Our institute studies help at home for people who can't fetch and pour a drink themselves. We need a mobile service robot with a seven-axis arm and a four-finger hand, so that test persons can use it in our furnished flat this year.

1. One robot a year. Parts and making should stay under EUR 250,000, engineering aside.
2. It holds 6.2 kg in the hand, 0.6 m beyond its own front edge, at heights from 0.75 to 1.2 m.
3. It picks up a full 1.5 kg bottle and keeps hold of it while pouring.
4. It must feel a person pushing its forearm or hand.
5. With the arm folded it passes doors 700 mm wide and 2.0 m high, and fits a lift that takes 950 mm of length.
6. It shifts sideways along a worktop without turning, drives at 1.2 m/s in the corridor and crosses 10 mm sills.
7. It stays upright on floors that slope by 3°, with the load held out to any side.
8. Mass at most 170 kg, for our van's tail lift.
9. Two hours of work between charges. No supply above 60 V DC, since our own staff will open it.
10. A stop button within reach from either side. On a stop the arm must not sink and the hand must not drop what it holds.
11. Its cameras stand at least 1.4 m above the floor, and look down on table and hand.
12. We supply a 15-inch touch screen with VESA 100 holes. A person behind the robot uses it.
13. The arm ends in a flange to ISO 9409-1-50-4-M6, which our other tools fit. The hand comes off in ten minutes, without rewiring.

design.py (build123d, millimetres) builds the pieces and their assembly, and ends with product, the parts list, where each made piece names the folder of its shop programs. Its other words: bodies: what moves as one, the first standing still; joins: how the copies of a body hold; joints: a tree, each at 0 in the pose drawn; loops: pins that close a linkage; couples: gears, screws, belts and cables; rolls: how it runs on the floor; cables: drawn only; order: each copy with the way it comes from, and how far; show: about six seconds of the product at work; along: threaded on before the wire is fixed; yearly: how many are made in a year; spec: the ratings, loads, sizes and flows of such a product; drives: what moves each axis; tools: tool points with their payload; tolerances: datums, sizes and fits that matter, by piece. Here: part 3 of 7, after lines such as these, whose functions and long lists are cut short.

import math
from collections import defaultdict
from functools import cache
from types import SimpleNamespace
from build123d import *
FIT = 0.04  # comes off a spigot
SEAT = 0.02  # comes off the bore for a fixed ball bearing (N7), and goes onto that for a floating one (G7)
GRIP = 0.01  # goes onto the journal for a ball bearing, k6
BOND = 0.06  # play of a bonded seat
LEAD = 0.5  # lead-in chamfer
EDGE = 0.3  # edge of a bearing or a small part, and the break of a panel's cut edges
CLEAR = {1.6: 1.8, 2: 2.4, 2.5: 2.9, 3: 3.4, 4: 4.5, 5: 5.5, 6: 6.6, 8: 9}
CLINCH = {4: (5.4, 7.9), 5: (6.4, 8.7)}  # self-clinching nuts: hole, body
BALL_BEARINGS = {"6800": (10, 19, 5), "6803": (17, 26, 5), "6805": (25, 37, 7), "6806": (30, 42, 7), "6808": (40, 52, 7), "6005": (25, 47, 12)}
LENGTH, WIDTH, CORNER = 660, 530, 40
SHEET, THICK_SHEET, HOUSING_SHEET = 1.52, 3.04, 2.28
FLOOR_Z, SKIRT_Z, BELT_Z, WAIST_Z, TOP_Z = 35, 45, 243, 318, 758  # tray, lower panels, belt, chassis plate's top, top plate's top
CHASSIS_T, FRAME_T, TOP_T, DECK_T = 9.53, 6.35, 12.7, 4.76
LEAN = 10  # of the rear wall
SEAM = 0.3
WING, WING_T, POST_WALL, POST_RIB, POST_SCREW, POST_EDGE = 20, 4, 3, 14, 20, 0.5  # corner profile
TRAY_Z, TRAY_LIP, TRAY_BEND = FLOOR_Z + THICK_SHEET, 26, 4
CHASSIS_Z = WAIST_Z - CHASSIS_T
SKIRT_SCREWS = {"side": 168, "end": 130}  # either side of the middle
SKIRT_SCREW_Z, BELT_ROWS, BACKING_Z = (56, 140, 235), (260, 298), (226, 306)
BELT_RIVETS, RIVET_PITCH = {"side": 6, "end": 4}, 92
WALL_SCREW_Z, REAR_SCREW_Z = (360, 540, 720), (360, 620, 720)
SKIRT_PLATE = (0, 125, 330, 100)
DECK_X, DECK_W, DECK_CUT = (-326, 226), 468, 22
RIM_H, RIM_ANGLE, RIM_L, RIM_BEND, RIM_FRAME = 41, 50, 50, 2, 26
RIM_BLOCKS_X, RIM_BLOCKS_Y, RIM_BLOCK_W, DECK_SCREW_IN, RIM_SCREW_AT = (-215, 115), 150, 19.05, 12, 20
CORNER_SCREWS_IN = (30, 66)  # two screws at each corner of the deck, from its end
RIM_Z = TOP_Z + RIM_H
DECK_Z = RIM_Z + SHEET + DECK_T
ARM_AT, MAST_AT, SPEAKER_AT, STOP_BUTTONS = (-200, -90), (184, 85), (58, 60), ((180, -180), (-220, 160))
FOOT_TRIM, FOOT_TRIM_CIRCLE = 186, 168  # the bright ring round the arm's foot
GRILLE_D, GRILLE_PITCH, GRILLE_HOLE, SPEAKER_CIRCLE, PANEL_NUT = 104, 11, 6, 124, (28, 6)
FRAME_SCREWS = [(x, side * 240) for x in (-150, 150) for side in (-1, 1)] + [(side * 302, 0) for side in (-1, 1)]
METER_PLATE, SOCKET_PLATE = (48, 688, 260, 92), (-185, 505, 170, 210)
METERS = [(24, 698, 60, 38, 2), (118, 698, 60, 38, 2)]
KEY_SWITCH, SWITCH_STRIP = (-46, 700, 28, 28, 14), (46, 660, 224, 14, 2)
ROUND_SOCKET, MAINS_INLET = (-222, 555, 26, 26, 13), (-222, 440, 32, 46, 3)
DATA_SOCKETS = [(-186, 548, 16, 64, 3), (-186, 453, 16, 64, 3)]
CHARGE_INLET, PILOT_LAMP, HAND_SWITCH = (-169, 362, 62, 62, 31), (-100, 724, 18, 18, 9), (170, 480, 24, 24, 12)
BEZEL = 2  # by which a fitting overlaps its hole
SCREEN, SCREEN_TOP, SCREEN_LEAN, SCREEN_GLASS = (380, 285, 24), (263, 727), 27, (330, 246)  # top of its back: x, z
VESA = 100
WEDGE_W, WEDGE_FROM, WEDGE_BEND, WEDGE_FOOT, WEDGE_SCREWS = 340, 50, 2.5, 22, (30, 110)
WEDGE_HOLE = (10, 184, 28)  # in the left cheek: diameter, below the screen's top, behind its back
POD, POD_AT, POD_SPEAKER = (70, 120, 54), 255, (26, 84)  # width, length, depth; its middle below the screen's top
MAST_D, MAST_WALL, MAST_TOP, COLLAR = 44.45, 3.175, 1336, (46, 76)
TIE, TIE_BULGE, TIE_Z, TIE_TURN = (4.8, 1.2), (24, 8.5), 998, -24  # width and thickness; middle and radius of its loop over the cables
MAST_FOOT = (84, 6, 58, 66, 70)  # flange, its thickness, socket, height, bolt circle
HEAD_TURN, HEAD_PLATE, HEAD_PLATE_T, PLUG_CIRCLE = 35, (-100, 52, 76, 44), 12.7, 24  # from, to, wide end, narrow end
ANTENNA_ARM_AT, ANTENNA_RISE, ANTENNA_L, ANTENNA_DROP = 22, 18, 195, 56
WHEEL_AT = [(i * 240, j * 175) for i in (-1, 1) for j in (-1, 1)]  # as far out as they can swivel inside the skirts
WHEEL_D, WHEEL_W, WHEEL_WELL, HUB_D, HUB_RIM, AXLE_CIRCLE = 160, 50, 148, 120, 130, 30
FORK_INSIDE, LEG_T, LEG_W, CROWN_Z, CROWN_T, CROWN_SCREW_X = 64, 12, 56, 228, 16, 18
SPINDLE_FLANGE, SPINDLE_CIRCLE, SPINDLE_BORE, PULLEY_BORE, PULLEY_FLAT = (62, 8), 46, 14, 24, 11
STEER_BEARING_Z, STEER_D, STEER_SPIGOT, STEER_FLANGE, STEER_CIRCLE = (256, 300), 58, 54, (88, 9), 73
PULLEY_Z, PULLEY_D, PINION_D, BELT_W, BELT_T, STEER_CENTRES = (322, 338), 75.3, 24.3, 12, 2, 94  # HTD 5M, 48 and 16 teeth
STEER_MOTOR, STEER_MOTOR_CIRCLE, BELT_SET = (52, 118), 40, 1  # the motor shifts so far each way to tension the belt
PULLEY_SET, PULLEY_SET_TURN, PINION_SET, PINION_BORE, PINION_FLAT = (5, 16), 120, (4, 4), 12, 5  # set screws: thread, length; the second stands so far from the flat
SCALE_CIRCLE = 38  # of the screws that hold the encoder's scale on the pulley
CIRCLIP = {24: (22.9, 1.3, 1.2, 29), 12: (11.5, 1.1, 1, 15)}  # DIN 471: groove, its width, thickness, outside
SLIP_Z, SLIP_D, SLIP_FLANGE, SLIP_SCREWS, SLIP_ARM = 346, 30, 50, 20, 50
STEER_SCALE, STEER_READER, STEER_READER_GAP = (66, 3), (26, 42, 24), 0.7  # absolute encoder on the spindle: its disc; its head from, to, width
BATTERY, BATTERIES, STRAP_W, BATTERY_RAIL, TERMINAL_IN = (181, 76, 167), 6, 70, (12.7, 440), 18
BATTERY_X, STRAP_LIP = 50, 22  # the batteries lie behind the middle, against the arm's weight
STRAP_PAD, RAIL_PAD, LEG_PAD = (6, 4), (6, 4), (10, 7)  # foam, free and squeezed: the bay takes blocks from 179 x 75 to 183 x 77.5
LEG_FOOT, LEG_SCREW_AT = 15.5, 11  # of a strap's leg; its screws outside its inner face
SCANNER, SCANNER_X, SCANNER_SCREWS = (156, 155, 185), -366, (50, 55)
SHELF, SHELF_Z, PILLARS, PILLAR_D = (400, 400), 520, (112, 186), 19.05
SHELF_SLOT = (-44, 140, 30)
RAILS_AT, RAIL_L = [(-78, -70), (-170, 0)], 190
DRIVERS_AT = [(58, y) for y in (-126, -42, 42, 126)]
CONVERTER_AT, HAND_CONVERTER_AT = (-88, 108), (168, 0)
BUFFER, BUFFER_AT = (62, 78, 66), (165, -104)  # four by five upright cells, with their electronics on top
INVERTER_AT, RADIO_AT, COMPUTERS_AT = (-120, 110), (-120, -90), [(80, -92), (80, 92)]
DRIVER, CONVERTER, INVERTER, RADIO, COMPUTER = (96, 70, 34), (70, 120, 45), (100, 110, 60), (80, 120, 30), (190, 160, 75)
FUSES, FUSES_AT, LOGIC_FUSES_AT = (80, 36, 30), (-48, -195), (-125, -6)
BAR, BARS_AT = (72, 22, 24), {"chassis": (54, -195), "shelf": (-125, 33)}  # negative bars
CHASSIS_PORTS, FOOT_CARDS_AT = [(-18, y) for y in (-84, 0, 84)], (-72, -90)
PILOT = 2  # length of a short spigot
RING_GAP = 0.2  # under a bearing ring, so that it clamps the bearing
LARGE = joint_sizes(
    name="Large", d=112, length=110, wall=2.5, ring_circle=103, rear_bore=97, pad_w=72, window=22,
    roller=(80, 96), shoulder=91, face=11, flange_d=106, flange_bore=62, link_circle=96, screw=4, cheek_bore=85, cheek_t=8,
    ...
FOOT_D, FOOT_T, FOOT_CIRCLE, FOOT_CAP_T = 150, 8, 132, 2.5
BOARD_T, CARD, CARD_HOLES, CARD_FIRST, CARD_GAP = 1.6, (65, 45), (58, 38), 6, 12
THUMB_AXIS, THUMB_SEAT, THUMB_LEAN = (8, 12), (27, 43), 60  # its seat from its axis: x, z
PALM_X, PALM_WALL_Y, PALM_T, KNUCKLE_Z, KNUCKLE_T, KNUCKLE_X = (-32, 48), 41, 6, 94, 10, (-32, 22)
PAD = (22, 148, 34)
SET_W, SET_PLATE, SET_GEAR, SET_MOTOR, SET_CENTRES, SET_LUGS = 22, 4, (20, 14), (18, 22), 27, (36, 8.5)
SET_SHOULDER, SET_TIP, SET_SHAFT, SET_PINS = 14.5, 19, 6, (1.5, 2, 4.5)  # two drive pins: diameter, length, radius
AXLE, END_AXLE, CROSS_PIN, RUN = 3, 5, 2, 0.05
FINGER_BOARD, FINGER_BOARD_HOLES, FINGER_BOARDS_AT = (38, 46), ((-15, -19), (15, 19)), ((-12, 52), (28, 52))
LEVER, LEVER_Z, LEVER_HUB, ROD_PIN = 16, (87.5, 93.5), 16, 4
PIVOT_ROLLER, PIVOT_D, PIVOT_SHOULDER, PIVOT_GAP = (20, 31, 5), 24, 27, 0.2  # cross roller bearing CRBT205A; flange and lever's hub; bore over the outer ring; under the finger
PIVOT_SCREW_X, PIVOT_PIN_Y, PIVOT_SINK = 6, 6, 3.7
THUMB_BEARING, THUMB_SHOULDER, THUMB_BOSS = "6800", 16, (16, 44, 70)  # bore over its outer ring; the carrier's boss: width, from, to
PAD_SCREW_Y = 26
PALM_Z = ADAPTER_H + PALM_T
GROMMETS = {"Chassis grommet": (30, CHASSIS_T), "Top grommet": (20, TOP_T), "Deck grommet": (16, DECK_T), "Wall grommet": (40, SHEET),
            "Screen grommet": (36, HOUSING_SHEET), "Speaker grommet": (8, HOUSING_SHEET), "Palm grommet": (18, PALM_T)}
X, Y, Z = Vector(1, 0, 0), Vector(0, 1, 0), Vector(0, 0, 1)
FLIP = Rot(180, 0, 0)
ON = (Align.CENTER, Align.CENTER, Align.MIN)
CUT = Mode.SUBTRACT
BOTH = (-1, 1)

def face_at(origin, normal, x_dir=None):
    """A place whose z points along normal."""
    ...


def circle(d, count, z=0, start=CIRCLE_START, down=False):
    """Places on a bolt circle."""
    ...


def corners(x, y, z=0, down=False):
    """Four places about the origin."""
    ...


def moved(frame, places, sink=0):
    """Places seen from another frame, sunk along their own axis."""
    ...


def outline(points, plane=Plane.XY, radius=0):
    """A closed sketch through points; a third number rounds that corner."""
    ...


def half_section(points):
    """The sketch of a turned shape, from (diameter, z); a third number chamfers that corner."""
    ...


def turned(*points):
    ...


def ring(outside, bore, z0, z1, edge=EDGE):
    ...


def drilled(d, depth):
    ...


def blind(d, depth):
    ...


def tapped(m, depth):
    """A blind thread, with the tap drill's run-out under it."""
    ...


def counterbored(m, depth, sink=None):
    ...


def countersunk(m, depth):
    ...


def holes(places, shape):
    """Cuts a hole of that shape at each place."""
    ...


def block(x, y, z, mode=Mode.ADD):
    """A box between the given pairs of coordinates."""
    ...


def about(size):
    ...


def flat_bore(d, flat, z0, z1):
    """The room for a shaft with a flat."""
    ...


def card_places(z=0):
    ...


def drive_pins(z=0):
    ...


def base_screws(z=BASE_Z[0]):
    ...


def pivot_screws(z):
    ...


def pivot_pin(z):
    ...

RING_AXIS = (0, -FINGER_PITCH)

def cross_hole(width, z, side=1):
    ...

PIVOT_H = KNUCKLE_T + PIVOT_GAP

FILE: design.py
@cache
def make_ring_pivot():
    """Under the ring finger. Two screws from the lever into the finger's base clamp the bearing's inner ring against its flange; z = 0 lies under that ring."""
    journal, width = PIVOT_ROLLER[0] - GRIP, PIVOT_ROLLER[2]
    with BuildPart() as part:
        revolve(half_section([(0, RING_GAP), (journal, RING_GAP, EDGE), (journal, width), (PIVOT_D, width, EDGE), (PIVOT_D, PIVOT_H, EDGE), (0, PIVOT_H)]), Axis.Z)
        holes(pivot_screws(0), drilled(CLEAR[3], PIVOT_H))
        holes([pivot_pin(0)], drilled(AXLE, PIVOT_H))
    return part.part


THUMB_SHAFT_D, THUMB_SHAFT_Z = BALL_BEARINGS[THUMB_BEARING][0], (THUMB_BOSS[1] + 8, KNUCKLE_Z + BALL_BEARINGS[THUMB_BEARING][2] + LEAD)
THUMB_PINS, THUMB_PIN_L = (THUMB_SHAFT_Z[0] + 5, sum(LEVER_Z) / 2), THUMB_BOSS[0]


@cache
def make_thumb_shaft():
    """Leads the thumb's tilting moment up to the ball bearing in the knuckle plate."""
    (low, high), shank, journal = THUMB_SHAFT_Z, THUMB_SHAFT_D - 0.03, THUMB_SHAFT_D + GRIP
    with BuildPart() as part:
        revolve(half_section([(0, low), (shank, low, LEAD), (shank, KNUCKLE_Z - 1), (journal, KNUCKLE_Z), (journal, high, EDGE), (0, high)]), Axis.Z)
        holes([cross_hole(THUMB_SHAFT_D, z) for z in THUMB_PINS], drilled(CROSS_PIN, THUMB_SHAFT_D))
    return part.part


THUMB_BASE = Pos(THUMB_SEAT[0], 0, THUMB_SEAT[1]) * Rot(0, THUMB_LEAN, 0) * Rot(0, 0, 180)
CARRIER_Z, CARRIER_T, CARRIER_W = (PALM_Z + SET_SHOULDER, THUMB_BOSS[2]), 5, 10


@cache
def make_thumb_carrier():
    """A hub on the palm drive's output, with a boss for the shaft and a leaning seat for the thumb."""
    boss = THUMB_BOSS[0]
    seat = [(p.X, p.Z) for p in ((THUMB_BASE * Pos(x, 0, z)).position for x, z in ((-SET_W / 2, 0), (SET_W / 2, 0), (SET_W / 2, -CARRIER_T), (-SET_W / 2, -CARRIER_T)))]
    with BuildPart() as part:
        extrude(outline(seat, Plane.XZ), 12, both=True)
        web = [(-boss / 2, CARRIER_Z[0]), (14, CARRIER_Z[0], 8), seat[3], seat[0], seat[1], (boss / 2, CARRIER_Z[1]), (-boss / 2, CARRIER_Z[1])]
        extrude(outline(web, Plane.XZ), CARRIER_W / 2, both=True)
        block(about(boss), about(boss), THUMB_BOSS[1:])
        holes([Pos(0, 0, CARRIER_Z[1])], blind(THUMB_SHAFT_D, CARRIER_Z[1] - THUMB_SHAFT_Z[0] + 1))
        holes([Pos(0, 0, CARRIER_Z[1])], drilled(SET_SHAFT, CARRIER_Z[1] - CARRIER_Z[0]))
        holes(moved(THUMB_BASE, base_screws(-CARRIER_T)), drilled(CLEAR[3], CARRIER_T))
        holes([place * FLIP for place in drive_pins(CARRIER_Z[0])], blind(SET_PINS[0], SET_PINS[1] + 1))
        holes([cross_hole(boss, THUMB_PINS[0])], drilled(CROSS_PIN, boss))
    return part.part


LEVER_T = LEVER_Z[1] - LEVER_Z[0]


def lever(hub):
    with BuildSketch() as sketch:
        Circle(hub / 2)
        with Locations((LEVER / 2, 0)):
            SlotCenterToCenter(LEVER, 8)
        fillet([v for v in sketch.vertices() if 0 < v.X < hub / 2], 4)
    extrude(sketch.sketch, LEVER_T)
    holes([Pos(LEVER, 0, LEVER_T)], drilled(3, LEVER_T))


@cache
def make_palm_lever():
    with BuildPart() as part:
        lever(LEVER_HUB)
        holes([Pos(0, 0, LEVER_T)], drilled(THUMB_SHAFT_D, LEVER_T))
        holes([cross_hole(LEVER_HUB, LEVER_T / 2)], drilled(CROSS_PIN, LEVER_HUB))
    return part.part


@cache
def make_ring_lever():
    """Its hub stands proud, and bears on the inner ring alone."""
    height = KNUCKLE_Z - LEVER_Z[0]
    with BuildPart() as part:
        lever(PIVOT_D)
        Cylinder(PIVOT_D / 2, height, align=ON)
        holes(pivot_screws(0), counterbored(3, height, PIVOT_SINK))
        holes([pivot_pin(0)], drilled(AXLE, height))
    return part.part


ROD_ENDS = Vector(THUMB_AXIS[0] - LEVER, THUMB_AXIS[1]), Vector(RING_AXIS[0] + LEVER, RING_AXIS[1])
ROD_L = (ROD_ENDS[1] - ROD_ENDS[0]).length


@cache
def make_palm_rod():
    with BuildPart() as part:
        with BuildSketch():
            with Locations((ROD_L / 2, 0)):
                SlotCenterToCenter(ROD_L, 9)
        extrude(amount=THICK_SHEET)
        holes([Pos(x, 0, THICK_SHEET) for x in (0, ROD_L)], drilled(ROD_PIN, THICK_SHEET))
    return part.part


@cache
def make_shoulder_screw():
    pin, length = ROD_PIN - RUN, THICK_SHEET + 0.2
    with BuildPart() as part:
        revolve(half_section([(0, length + 2.5), (7, length + 2.5, EDGE), (7, length), (pin, length), (pin, 0), (3, 0), (3, -5, EDGE), (0, -5)]), Axis.Z)
    return part.part


@cache
def make_palm_pad():
    """z points out of the palm."""
    depth, width, height = PAD
    with BuildPart() as part:
        with BuildSketch():
            with Locations((0, 5)):
                RectangleRounded(width, height, 12)
        extrude(amount=depth)
        fillet(faces().sort_by(Axis.Z)[-1].edges(), 9)
        with BuildSketch():
            for x, length in (0, 2 * PAD_SCREW_Y - 12), *((side * (width / 2 + PAD_SCREW_Y + 2) / 2, width / 2 - PAD_SCREW_Y - 10) for side in BOTH):
                with Locations((x, 5)):
                    RectangleRounded(length, height - 8, 8)
        extrude(amount=depth - 5, mode=CUT)
        holes([Pos(side * PAD_SCREW_Y, 0, depth) for side in BOTH], turned((0, 0), (6.4, 0), (6.4, 4 - depth), (3.6, 4 - depth), (3.6, -depth), (0, -depth)))
    return part.part


@cache
def make_finger_board():
    with BuildPart() as part:
        with BuildSketch():
            RectangleRounded(*FINGER_BOARD, 2)
        extrude(amount=BOARD_T)
        holes([Pos(x, y, BOARD_T) for x, y in FINGER_BOARD_HOLES], drilled(3.2, BOARD_T))
    return part.part


# ================================================================ the cabinet
SLOPE = math.tan(math.radians(LEAN))
REAR_WALL = Pos(LENGTH / 2, 0, WAIST_Z) * Rot(0, -LEAN, 0)  # x out of the wall, z up it
POST_X, POST_Y = LENGTH / 2 - CORNER, WIDTH / 2 - CORNER  # centres of the corners
UPPER_POST_Z = WAIST_Z + FRAME_T, TOP_Z - TOP_T
HALF_SPAN = {"side": POST_X, "end": POST_Y}
CORNER_TURNS = {(1, 1): 0, (-1, 1): 90, (-1, -1): 180, (1, -1): 270}


def rear_x(z, inward=0):
    """Where the leaning wall, or a plane so far inside it, passes the height z."""
    return LENGTH / 2 - (z - WAIST_Z) * SLOPE - inward / math.cos(math.radians(LEAN))


def wall_place(normal):
    """The inner face of an upright wall: x along it, y the height above the floor."""
    return face_at((normal.X * (LENGTH / 2 - SHEET), normal.Y * (WIDTH / 2 - SHEET), 0), normal, Z.cross(normal))


LEANING_WALL = REAR_WALL * face_at((-SHEET, 0, -WAIST_Z), X, Y)  # its y is counted on from the waist
LEANING_TOP = WAIST_Z + (TOP_Z - WAIST_Z) / math.cos(math.radians(LEAN))


def at_points(points, z):
    return [Pos(x, y, z) for x, y in points]


def bend(frame, start, end, angle, t, r):
    """Bends the sheet that lies on frame, at its edge from start to end; the flange lies to the left. Gives the flange's frame: x along the edge, y away from it."""
    a, b = Vector(start), Vector(end)
    edge = frame * Plane(a, b - a, Z).location
    pivot = edge * Pos(0, 0, t + r if angle > 0 else -r)
    section = outline([(0, 0), ((b - a).length, 0), ((b - a).length, t), (0, t)], Plane(edge * Rot(90, 0, 0)))
    revolve(section, Axis(pivot.position, pivot.x_axis.direction * math.copysign(1, angle)), abs(angle))
    return pivot * Rot(angle, 0, 0) * pivot.inverse() * edge


def flange(frame, start, end, angle, t, r, length):
    """A bend with a plain flange behind it."""
    child, width = bend(frame, start, end, angle, t, r), (Vector(end) - Vector(start)).length
    extrude(outline([(0, 0), (width, 0), (width, length), (0, length)], Plane(child)), t)
    return child


def post_section():
    """A quarter round with two wings for the panels and a rib for the end screws."""
    with BuildSketch() as sketch:
        Circle(CORNER)
        Circle(CORNER - POST_WALL, mode=CUT)
        Rectangle(CORNER, CORNER, align=(Align.MIN, Align.MIN), mode=Mode.INTERSECT)
        with Locations((CORNER - SHEET - WING_T / 2, (4 - WING) / 2)):
            Rectangle(WING_T, WING + 4)
        with Locations(((4 - WING) / 2, CORNER - SHEET - WING_T / 2)):
            Rectangle(WING + 4, WING_T)
        with Locations((POST_SCREW, POST_SCREW)):
            Rectangle(POST_RIB + 5, POST_RIB, rotation=45)
        fillet([v for v in sketch.vertices() if abs(math.hypot(v.X, v.Y) - CORNER + POST_WALL) < 0.01 and min(v.X, v.Y) > POST_RIB], 2)
        fillet([v for v in sketch.vertices() if max(v.X, v.Y) > CORNER - 0.01], POST_EDGE)
    return sketch.sketch


def wing_holes(heights, wings="xy"):
    return [face_at((CORNER - SHEET, -WING / 2, z), X) if wing == "x" else face_at((-WING / 2, CORNER - SHEET, z), Y) for wing in wings for z in heights]


def upright_post(z0, z1, heights):
    with BuildPart() as part:
        extrude(post_section().moved(Pos(0, 0, z0)), z1 - z0)
        holes([Pos(POST_SCREW, POST_SCREW, z1), Pos(POST_SCREW, POST_SCREW, z0) * FLIP], tapped(6, 15))
        holes(wing_holes(heights), drilled(4, WING_T))
    return part.part


@cache
def make_lower_post():
    return upright_post(TRAY_Z, CHASSIS_Z, (SKIRT_SCREW_Z[1], *BELT_ROWS))


@cache
def make_front_post():
    return upright_post(*UPPER_POST_Z, WALL_SCREW_Z)


def rear_post_place(side):
    return REAR_WALL * Pos(-CORNER, side * POST_Y, -WAIST_Z)


def rear_post_screw(side, z):
    return Pos(rear_x(z, CORNER - POST_SCREW), side * (POST_Y + POST_SCREW), z)


@cache
def make_right_rear_post():
    """Leans with the rear wall, so both ends are mitred."""
    level = rear_post_place(1).inverse()
    with BuildPart() as part:
        extrude(post_section().moved(Pos(0, 0, WAIST_Z - CORNER)), LEANING_TOP - WAIST_Z + 2 * CORNER)
        for z, keep in zip(UPPER_POST_Z, (Keep.TOP, Keep.BOTTOM)):
            split(bisect_by=Plane(level * Pos(0, 0, z)), keep=keep)
        holes([level * rear_post_screw(1, UPPER_POST_Z[1]), level * rear_post_screw(1, UPPER_POST_Z[0]) * FLIP], tapped(6, 15))
        holes(wing_holes(REAR_SCREW_Z, "x") + wing_holes(WALL_SCREW_Z, "y"), drilled(4, WING_T))
    return part.part


@cache
def make_left_rear_post():
    with BuildPart() as part:
        add(mirror(make_right_rear_post(), Plane.XZ, mode=Mode.PRIVATE))
    return part.part


def post_screws(z, upper=False, down=False):
    places = [rear_post_screw(j, UPPER_POST_Z[not down]) * Pos(0, 0, z - UPPER_POST_Z[not down]) if upper and i > 0 else Pos(i * (POST_X + POST_SCREW), j * (POST_Y + POST_SCREW), z)
              for i in BOTH for j in BOTH]
    return [place * FLIP if down else place for place in places]


def plan(z, rear=LENGTH / 2 - SHEET):
    """The outline of a plate inside the panels."""
    front = SHEET - LENGTH / 2
    with BuildSketch(Plane.XY.offset(z)) as sketch:
        with Locations(((front + rear) / 2, 0)):
            RectangleRounded(rear - front - 0.2, WIDTH - 2 * SHEET - 0.2, CORNER - SHEET)
    return sketch.sketch


def skirt_screws(kind, rows):
    return [(side * (HALF_SPAN[kind] - WING / 2 if row == 1 else SKIRT_SCREWS[kind]), SKIRT_SCREW_Z[row]) for row in rows for side in BOTH]


WALLS = {"left": (-Y, "side"), "right": (Y, "side"), "front": (-X, "end"), "rear": (X, "end")}
STRAP_HALF = BATTERIES * BATTERY[1] / 2 + LEG_PAD[1]
BATTERY_RAILS = [Pos(BATTERY_X + side * ((BATTERY[0] + BATTERY_RAIL[0]) / 2 + RAIL_PAD[1]), 0, TRAY_Z) for side in BOTH]
BATTERY_RAIL_SCREWS = [Pos(0, k * (BATTERY_RAIL[1] - 40) / 4) * FLIP for k in range(-2, 3)]
STRAP_SCREW_X = 22
STRAP_SCREWS = [(BATTERY_X + i * STRAP_SCREW_X, j * (STRAP_HALF + LEG_SCREW_AT)) for i in BOTH for j in BOTH]

@cache
def make_floor_tray():
    """Carries the batteries, and the scanner on a tongue; its lips take the lower panels."""
    t, r, gap = THICK_SHEET, TRAY_BEND, 3
    base, tongue = Pos(0, 0, FLOOR_Z), SCANNER[1] / 2
    x, y, along_x, along_y = LENGTH / 2 - SHEET - t - r, WIDTH / 2 - SHEET - t - r, POST_X - WING - 5, POST_Y - WING - 5
    lips = [((-along_x, y), (along_x, y)), ((along_x, -y), (-along_x, -y)), ((x, along_y), (x, -along_y)),
            ((-x, -along_y), (-x, -tongue - gap)), ((-x, tongue + gap), (-x, along_y))]
    with BuildPart() as part:
        extrude(plan(FLOOR_Z), t)
        front = SCANNER_X - SCANNER[0] / 2
        extrude(outline([(front, -tongue, 40), (0, -tongue), (0, tongue), (front, tongue, 40)], Plane(base)), t)
        for start, end in lips:
            a, b = Vector(start), Vector(end)
            width = (b - a).length
            notch = [(-gap, -2), (0, -2), (0, 0), (width, 0), (width, -2), (width + gap, -2), (width + gap, 20), (-gap, 20)]
            extrude(outline(notch, Plane(base * Plane(a, b - a, Z).location)), t, mode=CUT)
            flange(base, start, end, 90, t, r, TRAY_LIP)
        holes(at_points(WHEEL_AT, TRAY_Z), drilled(WHEEL_WELL, t))
        holes(post_screws(TRAY_Z) + moved(Pos(SCANNER_X, 0), corners(*SCANNER_SCREWS, TRAY_Z)), drilled(CLEAR[6], t))
        holes(at_points(STRAP_SCREWS, TRAY_Z), drilled(CLINCH[5][0], t))
        holes([place for rail in BATTERY_RAILS for place in moved(rail, BATTERY_RAIL_SCREWS, -t)], drilled(CLEAR[4], t))
        for normal, kind in WALLS.values():
            holes(moved(wall_place(normal), at_points(skirt_screws(kind, [0]), 0)), drilled(CLINCH[4][0], t))
    return part.part


def module_place(at):
    """A wheel module: x points to its steering motor."""
    return Pos(*at) * Rot(0, 0, -90 if at[1] > 0 else 90)


def slip_bracket_place(at):
    return Pos(*at) * Rot(0, 0, 180 if at[0] > 0 else 0)


SLIP_FOOT_SCREWS = [(SLIP_ARM + 18, side * 12) for side in BOTH]
RAIL_HOLES = [side * (RAIL_L / 2 - 8) for side in BOTH]
RAIL_SCREWS = [(x, y + along) for x, y in RAILS_AT for along in RAIL_HOLES]


def box_screws(size, at):
    """The two screws in the lugs of a bought box."""
    return [(at[0] + side * (size[0] / 2 + 6), at[1]) for side in BOTH]


ON_CHASSIS = [*(("Wheel driver", DRIVER, at) for at in DRIVERS_AT), ("Logic converter", CONVERTER, CONVERTER_AT), ("Hand converter", CONVERTER, HAND_CONVERTER_AT), ("Hand buffer", BUFFER, BUFFER_AT),
              ("Fuse block", FUSES, FUSES_AT), ("Negative bar", BAR, BARS_AT["chassis"])]
ON_SHELF = [*(("Computer", COMPUTER, at) for at in COMPUTERS_AT), ("Arm inverter", INVERTER, INVERTER_AT), ("Radio", RADIO, RADIO_AT),
            ("Logic fuse block", FUSES, LOGIC_FUSES_AT), ("Negative bar", BAR, BARS_AT["shelf"])]
SHELF_SCREWS = [point for _, size, at in ON_SHELF for point in box_screws(size, at)]


@cache
def make_chassis_plate():
    t = CHASSIS_T
    with BuildPart() as part:
        extrude(plan(CHASSIS_Z), t)
        holes(post_screws(WAIST_Z), countersunk(6, t))
        holes(at_points(CHASSIS_PORTS, WAIST_Z), drilled(*GROMMETS["Chassis grommet"]))
        holes(at_points(FRAME_SCREWS, WAIST_Z), drilled(6, t))
        holes(corners(*PILLARS, WAIST_Z), drilled(CLEAR[6], t))
        holes(at_points(RAIL_SCREWS + [point for _, size, at in ON_CHASSIS for point in box_screws(size, at)], WAIST_Z), drilled(4, t))
        for at in WHEEL_AT:
            module, motor = module_place(at), module_place(at) * Pos(STEER_CENTRES, 0)
            holes([module * Pos(0, 0, WAIST_Z)], drilled(STEER_SPIGOT + 0.4, t))
            holes(moved(module, circle(STEER_CIRCLE, 4, WAIST_Z, 45)), countersunk(6, t))
            holes([motor * Pos(0, 0, WAIST_Z)], drilled(22 + 2 * BELT_SET, t))
            holes(moved(motor, circle(STEER_MOTOR_CIRCLE, 4, WAIST_Z, 0)), drilled(4.5 + 2 * BELT_SET, t))
            holes(moved(slip_bracket_place(at), at_points(SLIP_FOOT_SCREWS, WAIST_Z)), drilled(4, t))
    return part.part


@cache
def make_cabinet_frame():
    with BuildPart() as part:
        extrude(plan(WAIST_Z, rear_x(UPPER_POST_Z[0], SHEET)), FRAME_T)
        with BuildSketch(Plane.XY.offset(WAIST_Z)):
            RectangleRounded(*(2 * (size + 50) for size in WHEEL_AT[-1]), 50)  # round the steering pulleys
        extrude(amount=FRAME_T, mode=CUT)
        holes(post_screws(WAIST_Z, True, True), countersunk(6, FRAME_T))
        holes(at_points(FRAME_SCREWS, UPPER_POST_Z[0]), drilled(CLEAR[6], FRAME_T))
    return part.part


# A rim block's x points out of the deck's edge
RIM_BLOCKS = ([Pos(x, side * DECK_W / 2, TOP_Z) * Rot(0, 0, side * 90) for x in RIM_BLOCKS_X for side in BOTH]
              + [Pos(x, side * RIM_BLOCKS_Y, TOP_Z) * Rot(0, 0, turn) for x, turn in zip(DECK_X, (180, 0)) for side in BOTH])
RIM_SLOPE = Pos(0, 0, RIM_H - RIM_BEND) * Rot(0, RIM_ANGLE, 0) * Pos(0, 0, RIM_BEND)  # the inner face of the rim, from a rim block
RIM_SCREW = RIM_SLOPE * Pos(RIM_SCREW_AT, 0)
MAST_CABLE_AT = (MAST_AT[0] - 6, MAST_AT[1] - 54)


CORNER_SCREWS = [(end - way * inward, side * (DECK_W - RIM_FRAME) / 2) for end, way in zip(DECK_X, BOTH) for inward in CORNER_SCREWS_IN for side in BOTH]


def deck_screws(z):
    return [place * Pos(-DECK_SCREW_IN, 0, z - TOP_Z) for place in RIM_BLOCKS]


@cache
def make_top_plate():
    t = TOP_T
    with BuildPart() as part:
        extrude(plan(TOP_Z - t, rear_x(TOP_Z, SHEET)), t)
        holes(post_screws(TOP_Z, True), countersunk(6, t))
        holes(at_points([ARM_AT], TOP_Z), drilled(LARGE.d + 2, t))
        holes(moved(Pos(*ARM_AT), circle(FOOT_CIRCLE, 8, TOP_Z)), drilled(6, t))
        holes(moved(Pos(*MAST_AT), circle(MAST_FOOT[4], 4, TOP_Z, 45)) + deck_screws(TOP_Z), drilled(5, t))
        holes(moved(Pos(*FOOT_CARDS_AT), card_places(TOP_Z)), drilled(3, t))
        holes(at_points(STOP_BUTTONS, TOP_Z), drilled(50, t))
        holes(at_points([SPEAKER_AT], TOP_Z), drilled(150, t))
        holes(at_points([MAST_CABLE_AT], TOP_Z), drilled(*GROMMETS["Top grommet"]))
        with BuildSketch(Plane.XY.offset(TOP_Z)):
            with Locations((-105, 105)):
                RectangleRounded(130, 170, 25)
            with Locations((60, -125)):
                RectangleRounded(140, 130, 25)
        extrude(amount=-t, mode=CUT)
    return part.part


@cache
def make_rim_block():
    top, foot = ((RIM_SLOPE * Pos(x, 0)).position for x in (0, RIM_SCREW_AT + 9))
    with BuildPart() as part:
        extrude(outline([(-2 * DECK_SCREW_IN, 0), (0, 0), (foot.X, foot.Z - 6), (foot.X, foot.Z), (top.X, top.Z), (0, RIM_H), (-2 * DECK_SCREW_IN, RIM_H)], Plane.XZ), RIM_BLOCK_W / 2, both=True)
        holes([Pos(-DECK_SCREW_IN, 0, RIM_H)], drilled(CLEAR[5], RIM_H))
        holes([RIM_SCREW], tapped(4, 8))
    return part.part


@cache
def make_deck_rim():
    """A frame under the deck, with four flanges that slope out over the walls."""
    (front, rear), half, base = DECK_X, DECK_W / 2, Pos(0, 0, RIM_Z)
    points = [(front, half), (rear, half), (rear, -half), (front, -half)]
    flare = RIM_L * math.cos(math.radians(RIM_ANGLE))
    with BuildPart() as part:
        with BuildSketch(Plane(base)):
            Polygon(*reversed(points), align=None)
            with Locations(((front + rear) / 2, 0)):
                RectangleRounded(rear - front - 2 * RIM_FRAME, DECK_W - 2 * RIM_FRAME, 12, mode=CUT)
            with Locations(MAST_AT):
                Circle(MAST_FOOT[2] / 2 + 1, mode=CUT)
        extrude(amount=SHEET)
        for start, end in zip(points, points[1:] + points[:1]):
            width = (Vector(end) - Vector(start)).length
            child = bend(base, start, end, -RIM_ANGLE, SHEET, RIM_BEND)
            extrude(outline([(0, 0), (width, 0), (width + flare, RIM_L, 2), (-flare, RIM_L, 2)], Plane(child)), SHEET)
        holes(deck_screws(RIM_Z + SHEET), drilled(CLEAR[5], SHEET))
        holes(at_points(CORNER_SCREWS, RIM_Z + SHEET), drilled(CLINCH[4][0], SHEET))
        holes([place * RIM_SCREW * Pos(0, 0, SHEET) for place in RIM_BLOCKS], drilled(5, SHEET))
    return part.part


def trim_screws(z):
    return circle(FOOT_TRIM_CIRCLE, 4, z, 45)


@cache
def make_foot_trim():
    with BuildPart() as part:
        with BuildSketch():
            Circle(FOOT_TRIM / 2)
            Circle(FOOT_D / 2 + 0.5, mode=CUT)
        extrude(amount=DECK_T)
        holes(trim_screws(DECK_T), countersunk(4, DECK_T))
    return part.part


@cache
def make_deck():
    (front, rear), t = DECK_X, DECK_T
    with BuildPart() as part:
        with BuildSketch(Plane.XY.offset(DECK_Z)):
            with Locations(((front + rear) / 2, 0)):
                Rectangle(rear - front, DECK_W)
            chamfer(vertices(), DECK_CUT)
            with Locations(SPEAKER_AT):
                grille = [Pos(k * GRILLE_PITCH, 0) if k == 0 else place for k in range(int(GRILLE_D / 2 / GRILLE_PITCH) + 1) for place in circle(2 * k * GRILLE_PITCH, max(6 * k, 1), start=0)]
                with Locations(*grille):
                    Circle(GRILLE_HOLE / 2, mode=CUT)
        extrude(amount=-t)
        holes(deck_screws(DECK_Z), drilled(CLEAR[5], t))
        holes(at_points(CORNER_SCREWS, DECK_Z), drilled(5, t))
        holes(at_points([ARM_AT], DECK_Z), drilled(LARGE.d + 0.5, t))
        holes(moved(Pos(*ARM_AT), circle(FOOT_CIRCLE, 8, DECK_Z)), drilled(CLEAR[6], t))
        holes(moved(Pos(*ARM_AT), trim_screws(DECK_Z)), drilled(4, t))
        holes(at_points([MAST_AT], DECK_Z), drilled(MAST_FOOT[2] + 1, t))
        holes(at_points([MAST_CABLE_AT], DECK_Z), drilled(*GROMMETS["Deck grommet"]))
        holes(at_points(STOP_BUTTONS, DECK_Z), drilled(22.5, t))
        holes(moved(Pos(*SPEAKER_AT), circle(SPEAKER_CIRCLE, 4, DECK_Z, 45)), drilled(CLEAR[4], t))
    return part.part


@cache
def make_arm_support():
    """Stands between top plate and deck, under the arm's foot."""
    height = DECK_Z - DECK_T - TOP_Z
    with BuildPart() as part:
        add(ring(FOOT_D, LARGE.d + 4, 0, height, LEAD))
        holes(circle(FOOT_CIRCLE, 8, height), drilled(CLEAR[6], height))
    return part.part


# ---------------------------------------------------------------- panels; x along the wall, y the height
def fitting_hole(fitting):
    x, y, width, height, radius = fitting
    with BuildSketch() as sketch:
        with Locations((x, y)):
            if 2 * radius == width:
                Circle(radius - BEZEL)
            else:
                RectangleRounded(width - 2 * BEZEL, height - 2 * BEZEL, 1)
    return sketch.sketch


def panel(points, screws=(), rivets=(), openings=(), t=SHEET):
    with BuildPart() as part:
        extrude(outline(points), t)
        for opening in openings:
            extrude(opening, t, mode=CUT)
        for where, d in (screws, 5), (rivets, 4.1):
            if where:
                holes(at_points(where, t), drilled(d, t))
    return part.part


def oblong(half, low, high, x=0):
    return [(x - half, low), (x + half, low), (x + half, high), (x - half, high)]


def skirt_panel(kind, openings=()):
    return panel(oblong(HALF_SPAN[kind] - SEAM, SKIRT_Z, BELT_Z - SEAM), skirt_screws(kind, range(3)), openings=openings)


@cache
def make_side_skirt():
    return skirt_panel("side")


@cache
def make_rear_skirt():
    return skirt_panel("end")


@cache
def make_front_skirt():
    return skirt_panel("end", [outline(oblong(SCANNER[1] / 2 + 1.5, 0, TRAY_Z + SCANNER[2] + 1.5), radius=1)])


def belt_rivets(kind):
    """Two rows, and a staggered one between them."""
    rows = [*((z, BELT_RIVETS[kind]) for z in BELT_ROWS), (sum(BELT_ROWS) / 2, BELT_RIVETS[kind] - 1)]
    return [((k - (count - 1) / 2) * RIVET_PITCH, z) for z, count in rows for k in range(count)]


def belt_screws(kind):
    return [(side * (HALF_SPAN[kind] - WING / 2), z) for side in BOTH for z in BELT_ROWS]


def belt(kind):
    return panel(oblong(HALF_SPAN[kind] - SEAM, BELT_Z, WAIST_Z - SEAM), belt_screws(kind), belt_rivets(kind))


def backing(kind):
    """Riveted behind a belt."""
    with BuildPart() as part:
        add(panel(oblong(HALF_SPAN[kind] - WING - 1, *BACKING_Z), rivets=belt_rivets(kind), t=THICK_SHEET))
        holes(at_points(skirt_screws(kind, [2]), THICK_SHEET), drilled(CLINCH[4][0], THICK_SHEET))
    return part.part


@cache
def make_side_belt():
    return belt("side")


@cache
def make_end_belt():
    return belt("end")


@cache
def make_side_backing():
    return backing("side")


@cache
def make_end_backing():
    return backing("end")


def side_wall_screws(side):
    """side: 1 for the left wall, whose x runs to the rear."""
    leaning = [(rear_post_place(1) * place).position for place in wing_holes(WALL_SCREW_Z, "y")]
    return [(side * (WING / 2 - POST_X), z) for z in WALL_SCREW_Z] + [(side * p.X, p.Z) for p in leaning]


def side_wall_outline(side):
    return [(side * (SEAM - POST_X), WAIST_Z), (side * rear_x(WAIST_Z, CORNER + SEAM), WAIST_Z), (side * rear_x(TOP_Z, CORNER + SEAM), TOP_Z), (side * (SEAM - POST_X), TOP_Z)]


def plate_outline(plate, inset=0):
    x, y, width, height = plate
    return [(*point, 3) for point in oblong(width / 2 - inset, y - height / 2 + inset, y + height / 2 - inset, x)]


def plate_rivets(plate):
    return [point[:2] for point in plate_outline(plate, 7)]


METER_FITTINGS, SOCKET_FITTINGS = [*METERS, KEY_SWITCH, SWITCH_STRIP], [ROUND_SOCKET, MAINS_INLET, *DATA_SOCKETS]


@cache
def make_left_wall():
    windows = [outline(plate_outline(plate, 11)) for plate in (METER_PLATE, SOCKET_PLATE)]
    return panel(side_wall_outline(1), side_wall_screws(1), plate_rivets(METER_PLATE) + plate_rivets(SOCKET_PLATE), windows + [fitting_hole(CHARGE_INLET), fitting_hole(PILOT_LAMP), fitting_hole(HAND_SWITCH)])


@cache
def make_right_wall():
    return panel(side_wall_outline(-1), side_wall_screws(-1))


@cache
def make_skirt_plate():
    return panel(plate_outline(SKIRT_PLATE))


@cache
def make_meter_plate():
    return panel(plate_outline(METER_PLATE), rivets=plate_rivets(METER_PLATE), openings=map(fitting_hole, METER_FITTINGS))


@cache
def make_socket_plate():
    return panel(plate_outline(SOCKET_PLATE), rivets=plate_rivets(SOCKET_PLATE), openings=map(fitting_hole, SOCKET_FITTINGS))


FRONT_WALL_SCREWS, REAR_WALL_SCREWS = ([(side * (POST_Y - WING / 2), z) for side in BOTH for z in heights] for heights in (WALL_SCREW_Z, REAR_SCREW_Z))


@cache
def make_front_wall():
    with BuildSketch() as vents:
        with Locations((0, 400), (0, 680)):
            with GridLocations(150, 14, 2, 4):
                SlotOverall(120, 6)
    return panel(oblong(POST_Y - SEAM, WAIST_Z, TOP_Z), FRONT_WALL_SCREWS, openings=[vents.sketch])


SCREEN_FRAME = Pos(SCREEN_TOP[0], 0, SCREEN_TOP[1]) * Rot(0, -SCREEN_LEAN, 0) * face_at((0, 0, 0), X, Y)  # on the screen's back, at its top edge
WALL_FROM_SCREEN = SCREEN_FRAME.inverse() * LEANING_WALL


def wedge_depth(down):
    """From the screen's back to the wall, so far below the screen's top."""
    wall = WALL_FROM_SCREEN * Pos(0, 0, SHEET)
    normal = wall.z_axis.direction
    return (Vector(0, -down, 0) - wall.position).dot(normal) / normal.Z


def on_rear_wall(down):
    return (WALL_FROM_SCREEN.inverse() * Pos(0, -down, -wedge_depth(down))).position.Y


WEDGE_POINTS = [(side * (WEDGE_W / 2 + WEDGE_FOOT / 2 + 3), on_rear_wall(WEDGE_FROM + down)) for side in BOTH for down in WEDGE_SCREWS]
SCREEN_PORT = 235  # cable holes, below the screen's top


@cache
def make_rear_wall():
    with BuildSketch() as port:
        with Locations((0, on_rear_wall(SCREEN_PORT))):
            Circle(GROMMETS["Wall grommet"][0] / 2)
    return panel(oblong(POST_Y - SEAM, WAIST_Z + SEAM, LEANING_TOP), REAR_WALL_SCREWS + WEDGE_POINTS, openings=[port.sketch])


VESA_PLACES = moved(Pos(0, -SCREEN[1] / 2), corners(VESA / 2, VESA / 2, down=True))


def pod_place(side):
    """z out of the pod's front, x outward from the screen housing."""
    return Pos(side * WEDGE_W / 2, -POD_AT, -1) * Rot(0, 0, 0 if side > 0 else 180)


POD_SCREWS = [face_at((0, k * 16, -26), -X) for k in BOTH]


@cache
def make_screen_wedge():
    """A face for the screen, two cheeks with feet, and a bottom."""
    t, r = HOUSING_SHEET, WEDGE_BEND
    base, half, low = Pos(0, 0, -t), WEDGE_W / 2 - t - r, SCREEN[1] - t - r
    rise = (t + r) * (1 + 1 / math.cos(math.radians(SCREEN_LEAN - LEAN)))
    near, far = wedge_depth(WEDGE_FROM) - rise, wedge_depth(low) - rise
    with BuildPart() as part:
        extrude(outline(oblong(half, -low, -WEDGE_FROM), Plane(base)), t)
        for start, end, first, last in ((half, -WEDGE_FROM), (half, -low), near, far), ((-half, -low), (-half, -WEDGE_FROM), far, near):
            side = bend(base, start, end, -90, t, r)
            extrude(outline([(0, 0), (low - WEDGE_FROM, 0), (low - WEDGE_FROM, last), (0, first)], Plane(side)), t)
            flange(side, (0, first), (low - WEDGE_FROM, last), 90, t, r, WEDGE_FOOT)
        flange(base, (half - 1, -low), (1 - half, -low), -90, t, r, wedge_depth(SCREEN[1]) - t - r - 3)
        holes([place * FLIP for place in VESA_PLACES], drilled(CLEAR[4], t))
        holes([Pos(0, -SCREEN_PORT)], drilled(*GROMMETS["Screen grommet"]))
        holes([face_at((-WEDGE_W / 2, -WEDGE_HOLE[1], -WEDGE_HOLE[2]), -X)], drilled(WEDGE_HOLE[0], t))
        holes(moved(WALL_FROM_SCREEN, at_points(WEDGE_POINTS, SHEET + t)), drilled(CLINCH[4][0], t))
        for side in BOTH:
            holes(moved(pod_place(side), POD_SCREWS, -t), drilled(CLEAR[4], t))
            holes([pod_place(side) * face_at((0, 0, -26), X)], drilled(*GROMMETS["Speaker grommet"]))
    return part.part


@cache
def make_speaker_pod():
    width, length, depth = POD
    with BuildPart() as part:
        with BuildSketch():
            add(outline([(0, -length / 2, 4), (width, -length / 2, 40), (width, length / 2, 40), (0, length / 2, 4)]))
        extrude(amount=-depth)
        fillet([e for e in edges().filter_by(Plane.XY) if e.center().X > 0.1], 3.5)
        with BuildSketch():
            with Locations((width / 2 + 5, 0)):
                SlotOverall(POD_SPEAKER[1] + 0.4, POD_SPEAKER[0] + 0.4, rotation=90)
        extrude(amount=-20, mode=CUT)
        with BuildSketch():
            with Locations((width / 2 + 5, 0)):
                SlotOverall(POD_SPEAKER[1] - 6, POD_SPEAKER[0] - 6, rotation=90)
        extrude(amount=8 - depth, mode=CUT)
        holes([face_at((0, 0, -26), -X)], drilled(8, width / 2 + 5))
        holes(POD_SCREWS, drilled(3.4, 14))
    return part.part


STRAP_Z, STRAP_BEND = TRAY_Z + BATTERY[2] + STRAP_PAD[1], 2


def strap_lip_screws(side):
    """Where a leg meets a lip of the strap."""
    return [face_at((i * STRAP_SCREW_X, side * STRAP_HALF, STRAP_Z + SHEET + STRAP_BEND + STRAP_LIP / 2 + 1), side * Y) for i in BOTH]


@cache
def make_battery_strap():
    """With a side skirt, its belt and one leg off, the batteries slide out from under it and lift over the tray's lip."""
    t, r, base = SHEET, STRAP_BEND, Pos(0, 0, STRAP_Z)
    end = STRAP_HALF - r - t
    with BuildPart() as part:
        extrude(outline(oblong(STRAP_W / 2, -end, end), Plane(base)), t)
        for side in BOTH:
            flange(base, (-side * STRAP_W / 2, side * end), (side * STRAP_W / 2, side * end), 90, t, r, STRAP_LIP)
            holes(strap_lip_screws(side), drilled(CLINCH[5][0], t))
    return part.part


@cache
def make_strap_leg():
    t, r, base = SHEET, STRAP_BEND, Pos(0, 0, TRAY_Z)
    heel = STRAP_HALF + t + r
    with BuildPart() as part:
        extrude(outline(oblong(STRAP_W / 2, heel, heel + LEG_FOOT), Plane(base)), t)
        flange(base, (STRAP_W / 2, heel), (-STRAP_W / 2, heel), 90, t, r, STRAP_Z - TRAY_Z + STRAP_LIP)
        holes([Pos(i * STRAP_SCREW_X, STRAP_HALF + LEG_SCREW_AT, TRAY_Z + t) for i in BOTH], drilled(6, t))
        holes(moved(Pos(), strap_lip_screws(1), -t), drilled(6, t))
    return part.part


@cache
def make_battery_rail():
    """Keeps the batteries in line, and stiffens the tray under them."""
    side, length = BATTERY_RAIL
    with BuildPart() as part:
        Box(side, length, side, align=ON)
        holes(BATTERY_RAIL_SCREWS, tapped(4, 8))
    return part.part


@cache
def make_shelf():
    t = THICK_SHEET
    with BuildPart() as part:
        with BuildSketch(Plane.XY.offset(SHELF_Z)):
            RectangleRounded(*SHELF, 20)
            with Locations((SHELF_SLOT[0], 0)):
                SlotOverall(*SHELF_SLOT[1:], rotation=90, mode=CUT)
        extrude(amount=t)
        holes(corners(*PILLARS, SHELF_Z + t), drilled(CLEAR[6], t))
        holes(at_points(SHELF_SCREWS, SHELF_Z + t), drilled(CLINCH[4][0], t))
    return part.part


@cache
def make_shelf_pillar():
    with BuildPart() as part:
        Cylinder(PILLAR_D / 2, SHELF_Z - WAIST_Z, align=ON)
        holes([Pos(0, 0, SHELF_Z - WAIST_Z), FLIP], tapped(6, 14))
    return part.part


# ================================================================ wheel modules
LEG_SCREWS = [Pos(side * CROWN_SCREW_X, 0, CROWN_Z) for side in BOTH]
CROWN_TOP = CROWN_Z + CROWN_T


def leg_place(side):
    return Pos(0, side * (FORK_INSIDE + LEG_T) / 2)


def axle_screws(y):
    return [face_at((AXLE_CIRCLE / 2 * math.cos(a), y, WHEEL_D / 2 + AXLE_CIRCLE / 2 * math.sin(a)), Y * math.copysign(1, y)) for a in (math.radians(45 + 90 * k) for k in range(4))]


@cache
def make_fork_leg():
    with BuildPart() as part:
        with BuildSketch(Plane.XZ):
            with Locations((0, WHEEL_D / 2)):
                Circle(23)
            Polygon((-23, WHEEL_D / 2), (23, WHEEL_D / 2), (LEG_W / 2, CROWN_Z), (-LEG_W / 2, CROWN_Z), align=None)
        extrude(amount=LEG_T / 2, both=True)
        holes([face_at((0, LEG_T / 2, WHEEL_D / 2), Y)], drilled(18, LEG_T))
        holes(axle_screws(LEG_T / 2), drilled(CLEAR[5], LEG_T))
        holes(LEG_SCREWS, tapped(6, 12))
    return part.part


@cache
def make_fork_crown():
    half = FORK_INSIDE / 2 + LEG_T
    with BuildPart() as part:
        with BuildSketch(Plane.XY.offset(CROWN_Z)):
            RectangleRounded(LEG_W + 6, 2 * half, 5)
        extrude(amount=CROWN_T)
        with BuildSketch(Plane.XY.offset(CROWN_TOP)):
            Circle(13)
            Rectangle(10, half, align=(Align.CENTER, Align.MIN))
        extrude(amount=-12, mode=CUT)
        for side in BOTH:
            holes(moved(leg_place(side), LEG_SCREWS, -CROWN_T), counterbored(6, CROWN_T))
        holes(circle(SPINDLE_CIRCLE, 4, CROWN_TOP, 45), drilled(6, CROWN_T))
    return part.part


SPINDLE_TOP, SCALE_TOP = SLIP_Z - 1.5, PULLEY_Z[1] + STEER_SCALE[1]


@cache
def make_circlip(shaft):
    groove, _, t, outside = CIRCLIP[shaft]
    with BuildPart() as part:
        with BuildSketch():
            with Locations((-shaft / 30, 0)):
                Circle(outside / 2)
            Circle(groove / 2, mode=CUT)
            Rectangle(outside, 2, align=(Align.MIN, Align.CENTER), mode=CUT)
        extrude(amount=t)
    return part.part


@cache
def make_steering_spindle():
    (journal, _, width), flange_top = BALL_BEARINGS["6005"], CROWN_TOP + SPINDLE_FLANGE[1]
    low, high = STEER_BEARING_Z[0], STEER_BEARING_Z[1] + width
    stub, groove = PULLEY_BORE - FIT, (SCALE_TOP, SCALE_TOP + CIRCLIP[PULLEY_BORE][1])
    with BuildPart() as part:
        revolve(half_section([
            (SPINDLE_BORE, CROWN_TOP - PILOT, LEAD), (26 - FIT, CROWN_TOP - PILOT, LEAD), (26 - FIT, CROWN_TOP), (SPINDLE_FLANGE[0], CROWN_TOP, LEAD), (SPINDLE_FLANGE[0], flange_top, LEAD),
            (journal + 5, flange_top), (journal + 5, low), (journal + GRIP, low), (journal + GRIP, high, EDGE), (stub, high), (stub, groove[0]),
            (CIRCLIP[PULLEY_BORE][0], groove[0]), (CIRCLIP[PULLEY_BORE][0], groove[1]), (stub, groove[1]), (stub, SPINDLE_TOP, LEAD), (SPINDLE_BORE, SPINDLE_TOP, LEAD)]), Axis.Z)
        block((PULLEY_FLAT - FIT, PULLEY_BORE), about(PULLEY_BORE), (PULLEY_Z[0], SPINDLE_TOP), CUT)
        holes(circle(SPINDLE_CIRCLE, 4, flange_top, 45), countersunk(6, SPINDLE_FLANGE[1]))
    return part.part


@cache
def make_steering_housing():
    _, outside, width = BALL_BEARINGS["6005"]
    seat, lip = outside - SEAT, outside - 5
    low, high, flange_low = STEER_BEARING_Z[0], STEER_BEARING_Z[1] + width, CHASSIS_Z - STEER_FLANGE[1]
    with BuildPart() as part:
        revolve(half_section([
            (seat, low, LEAD), (STEER_D, low, LEAD), (STEER_D, flange_low), (STEER_FLANGE[0], flange_low, LEAD), (STEER_FLANGE[0], CHASSIS_Z, LEAD), (STEER_SPIGOT, CHASSIS_Z),
            (STEER_SPIGOT, high, LEAD), (seat, high, LEAD), (seat, high - width), (lip, high - width), (lip, low + width), (seat, low + width)]), Axis.Z)
        holes(circle(STEER_CIRCLE, 4, CHASSIS_Z, 45), drilled(6, STEER_FLANGE[1]))
    return part.part


SLIP_TOP = SLIP_Z + 3
READER_SCREWS = [Pos(sum(STEER_READER[:2]) / 2, side * 8, SLIP_TOP) for side in BOTH]


def scale_screws(z):
    return circle(SCALE_CIRCLE, 3, z, PULLEY_SET_TURN / 2)


@cache
def make_steering_scale():
    """Centred by the spindle, and screwed to the pulley."""
    with BuildPart() as part:
        with Locations((0, 0, PULLEY_Z[1])):
            Cylinder(STEER_SCALE[0] / 2, STEER_SCALE[1], align=ON)
        add(flat_bore(PULLEY_BORE, PULLEY_FLAT, PULLEY_Z[1], SCALE_TOP), mode=CUT)
        holes(scale_screws(SCALE_TOP), drilled(CLEAR[3], STEER_SCALE[1]))
    return part.part


@cache
def make_steering_reader():
    """Hangs under the slip ring's bracket, over the rim of the scale."""
    with BuildPart() as part:
        block(STEER_READER[:2], about(STEER_READER[2]), (SCALE_TOP + STEER_READER_GAP, SLIP_TOP))
        holes(READER_SCREWS, drilled(3, 5.5))
    return part.part


@cache
def make_slip_ring_bracket():
    t, r, half = SHEET, 2, SLIP_FLANGE / 2 + 1
    base, drop = Pos(0, 0, SLIP_TOP), SLIP_TOP - WAIST_Z - 2 * r - t
    with BuildPart() as part:
        extrude(outline([(-half, -half, 6), (SLIP_ARM, -half), (SLIP_ARM, half), (-half, half, 6)], Plane(base)), t)
        leg = flange(base, (SLIP_ARM, half), (SLIP_ARM, -half), -90, t, r, drop)
        flange(leg, (0, drop), (2 * half, drop), 90, t, r, 20)
        holes([Pos(0, 0, SLIP_TOP + t)], drilled(SLIP_D + 1, t))
        holes([Pos(0, side * SLIP_SCREWS, SLIP_TOP + t) for side in BOTH] + moved(Pos(), READER_SCREWS, -t), drilled(4, t))
        holes(at_points(SLIP_FOOT_SCREWS, WAIST_Z + t), drilled(5.5, t))
    return part.part


@cache
def make_hub_motor():
    """The standing part: axle, windings, planet carrier, brake and resolver."""
    half = FORK_INSIDE / 2
    side = [(HUB_D - 24, 19), (40, 19), (40, half), (18 - FIT, half), (18 - FIT, half + 4, LEAD)]
    with BuildPart() as part:
        revolve(half_section([(0, -half - 4), *[(d, -z, *edge) for d, z, *edge in reversed(side)], *side, (0, half + 4)]), Axis.Z)
        holes(circle(AXLE_CIRCLE, 4, half, 45) + circle(AXLE_CIRCLE, 4, -half, 45, down=True), drilled(5, 10))
    return part.part


@cache
def make_wheel_hub():
    half, bore, room = WHEEL_W / 2 + 2, 40 + RUN, HUB_D - 23
    with BuildPart() as part:
        revolve(half_section([(bore, -half), (HUB_RIM, -half, 1), (HUB_RIM, -WHEEL_W / 2), (HUB_D, -WHEEL_W / 2), (HUB_D, WHEEL_W / 2), (HUB_RIM, WHEEL_W / 2), (HUB_RIM, half, 1),
                              (bore, half), (bore, 19.1), (room, 19.1), (room, -19.1), (bore, -19.1)]), Axis.Z)
    return part.part


@cache
def make_tyre():
    """Vulcanised onto its hub, between the rim's flanges."""
    with BuildPart() as part:
        Cylinder(WHEEL_D / 2, WHEEL_W)
        fillet(edges().filter_by(GeomType.CIRCLE), 10)
        Cylinder(HUB_D / 2, WHEEL_W, mode=CUT)
    return part.part


def set_place(r, turn=0):
    """For a set screw in the middle of a pulley's teeth."""
    return Rot(0, 0, turn) * face_at((r, 0, sum(PULLEY_Z) / 2), X)


PULLEY_SET_TIPS = {0: PULLEY_FLAT - FIT, PULLEY_SET_TURN: (PULLEY_BORE - FIT) / 2}  # on the spindle's flat, and on its round


def toothed_pulley(d, bore, flat, hub_d, hub_z, m, turns):
    """Drawn round, to the tips of its teeth."""
    low, high = PULLEY_Z
    with BuildPart() as part:
        revolve(half_section([(0, hub_z), (hub_d, hub_z), (hub_d, low), (d + 6, low), (d + 6, low + 1.5), (d, low + 1.5), (d, high - 1.5), (d + 6, high - 1.5), (d + 6, high), (0, high)]), Axis.Z)
        add(flat_bore(bore, flat, low, high), mode=CUT)
        holes([Pos(0, 0, low)], drilled(bore, low - hub_z))
        holes([set_place(d / 2, turn) for turn in turns], drilled(m, d / 2))
    return part.part


@cache
def make_steering_pulley():
    with BuildPart() as part:
        add(toothed_pulley(PULLEY_D, PULLEY_BORE, PULLEY_FLAT, 31, STEER_BEARING_Z[1] + BALL_BEARINGS["6005"][2], PULLEY_SET[0], PULLEY_SET_TIPS))
        holes(scale_screws(PULLEY_Z[1]), drilled(3, 7))
    return part.part


@cache
def make_motor_pulley():
    return toothed_pulley(PINION_D, PINION_BORE, PINION_FLAT, 18, PULLEY_Z[0] - 2, PINION_SET[0], [0])


@cache
def make_steering_belt():
    lean = math.asin((PULLEY_D - PINION_D) / 2 / STEER_CENTRES)
    with BuildPart() as part:
        with BuildSketch(Plane.XY.offset(sum(PULLEY_Z) / 2)):
            for more, mode in (BELT_T, Mode.ADD), (0, CUT):
                big, small = ((x + (d / 2 + more) * math.sin(lean), (d / 2 + more) * math.cos(lean)) for x, d in ((0, PULLEY_D), (STEER_CENTRES, PINION_D)))
                with BuildLine():
                    ThreePointArc(big, (-PULLEY_D / 2 - more, 0), (big[0], -big[1]))
                    Line((big[0], -big[1]), (small[0], -small[1]))
                    ThreePointArc((small[0], -small[1]), (STEER_CENTRES + PINION_D / 2 + more, 0), small)
                    Line(small, big)
                make_face(mode=mode)
        extrude(amount=BELT_W / 2, both=True)
    return part.part


@cache
def make_steering_motor():
    d, length = STEER_MOTOR
    with BuildPart() as part:
        revolve(half_section([(0, CHASSIS_Z - length), (d - 8, CHASSIS_Z - length, 2), (d - 8, CHASSIS_Z - 46), (d, CHASSIS_Z - 46), (d, CHASSIS_Z), (22, CHASSIS_Z), (22, CHASSIS_Z + 3),
                              (12 + RUN, CHASSIS_Z + 3), (12 + RUN, CHASSIS_Z - 20), (0, CHASSIS_Z - 20)]), Axis.Z)
        holes(circle(STEER_MOTOR_CIRCLE, 4, CHASSIS_Z, 0), drilled(4, 9))
    return part.part


@cache
def make_steering_motor_shaft():
    groove, width, *_ = CIRCLIP[12]
    with BuildPart() as part:
        revolve(half_section([(0, CHASSIS_Z - 20), (12, CHASSIS_Z - 20), (12, SPINDLE_TOP, LEAD), (0, SPINDLE_TOP)]), Axis.Z)
        add(turned((groove, 0), (14, 0), (14, width), (groove, width)).moved(Pos(0, 0, PULLEY_Z[1])), mode=CUT)
        block((PINION_FLAT, PINION_BORE), about(PINION_BORE), (PULLEY_Z[0], SPINDLE_TOP), CUT)
    return part.part

@cache
def make_slip_ring():
    with BuildPart() as part:
        revolve(half_section([(SPINDLE_BORE, SLIP_Z), (SLIP_FLANGE, SLIP_Z), (SLIP_FLANGE, SLIP_TOP), (SLIP_D, SLIP_TOP), (SLIP_D, SLIP_Z + 34, 1), (0, SLIP_Z + 34), (0, SLIP_Z + 26), (SPINDLE_BORE, SLIP_Z + 26)]), Axis.Z)
        holes([Pos(0, side * SLIP_SCREWS, SLIP_TOP) for side in BOTH], drilled(3, 3))
    return part.part


@cache
def make_slip_ring_rotor():
    with BuildPart() as part:
        revolve(half_section([(0, SLIP_Z - 12), (SPINDLE_BORE - BOND, SLIP_Z - 12, EDGE), (SPINDLE_BORE - BOND, SLIP_Z + 26), (0, SLIP_Z + 26)]), Axis.Z)
    return part.part


# ================================================================ mast and head
MAST_Z = TOP_Z + MAST_FOOT[1]
MAST_SET_SCREWS = [Rot(0, 0, turn) * face_at((MAST_FOOT[2] / 2, 0, MAST_FOOT[3] - 10), X) for turn in (90, 180)]


@cache
def make_mast_foot():
    flange_d, t, socket, height, bolts = MAST_FOOT
    with BuildPart() as part:
        revolve(half_section([(36, 0), (flange_d, 0, LEAD), (flange_d, t, LEAD), (socket, t), (socket, height, 2), (MAST_D + 0.1, height, LEAD), (MAST_D + 0.1, t), (36, t)]), Axis.Z)
        holes(circle(bolts, 4, t, 45), drilled(CLEAR[5], t))
        holes(MAST_SET_SCREWS, drilled(6, 8))
    return part.part


@cache
def make_mast():
    with BuildPart() as part:
        with BuildSketch():
            Circle(MAST_D / 2)
            Circle(MAST_D / 2 - MAST_WALL, mode=CUT)
        extrude(amount=MAST_TOP - MAST_Z)
    return part.part


@cache
def make_cable_tie():
    """Round the mast and the three cables on it."""
    (width, t), (far, loop), r = TIE, TIE_BULGE, MAST_D / 2
    lean = math.acos((r - loop) / far)
    with BuildPart() as part:
        for more, mode in (t, Mode.ADD), (0, CUT):
            with BuildSketch():
                Circle(r + more)
                with Locations((far, 0)):
                    Circle(loop + more)
                tangent = [(x + (radius + more) * math.cos(lean), (radius + more) * math.sin(lean)) for x, radius in ((far, loop), (0, r))]
                Polygon(*tangent, *((x, -y) for x, y in reversed(tangent)), align=None)
            extrude(amount=width / 2, both=True, mode=mode)
        block((-r - 5, -r - t / 2), about(6), about(width + 2))
    return part.part


@cache
def make_mast_collar():
    (d, height), seat = COLLAR, MAST_D - 2 * MAST_WALL - 0.2
    with BuildPart() as part:
        revolve(half_section([(0, height), (d, height, LEAD), (d, 0, LEAD), (seat, 0), (seat, -24, 1), (0, -24)]), Axis.Z)
        holes(circle(PLUG_CIRCLE, 3, height, 60), tapped(5, 9))
    return part.part


ANTENNA_ARM_SCREWS = [Pos(ANTENNA_ARM_AT + x, 0) * FLIP for x in (7, 19)]
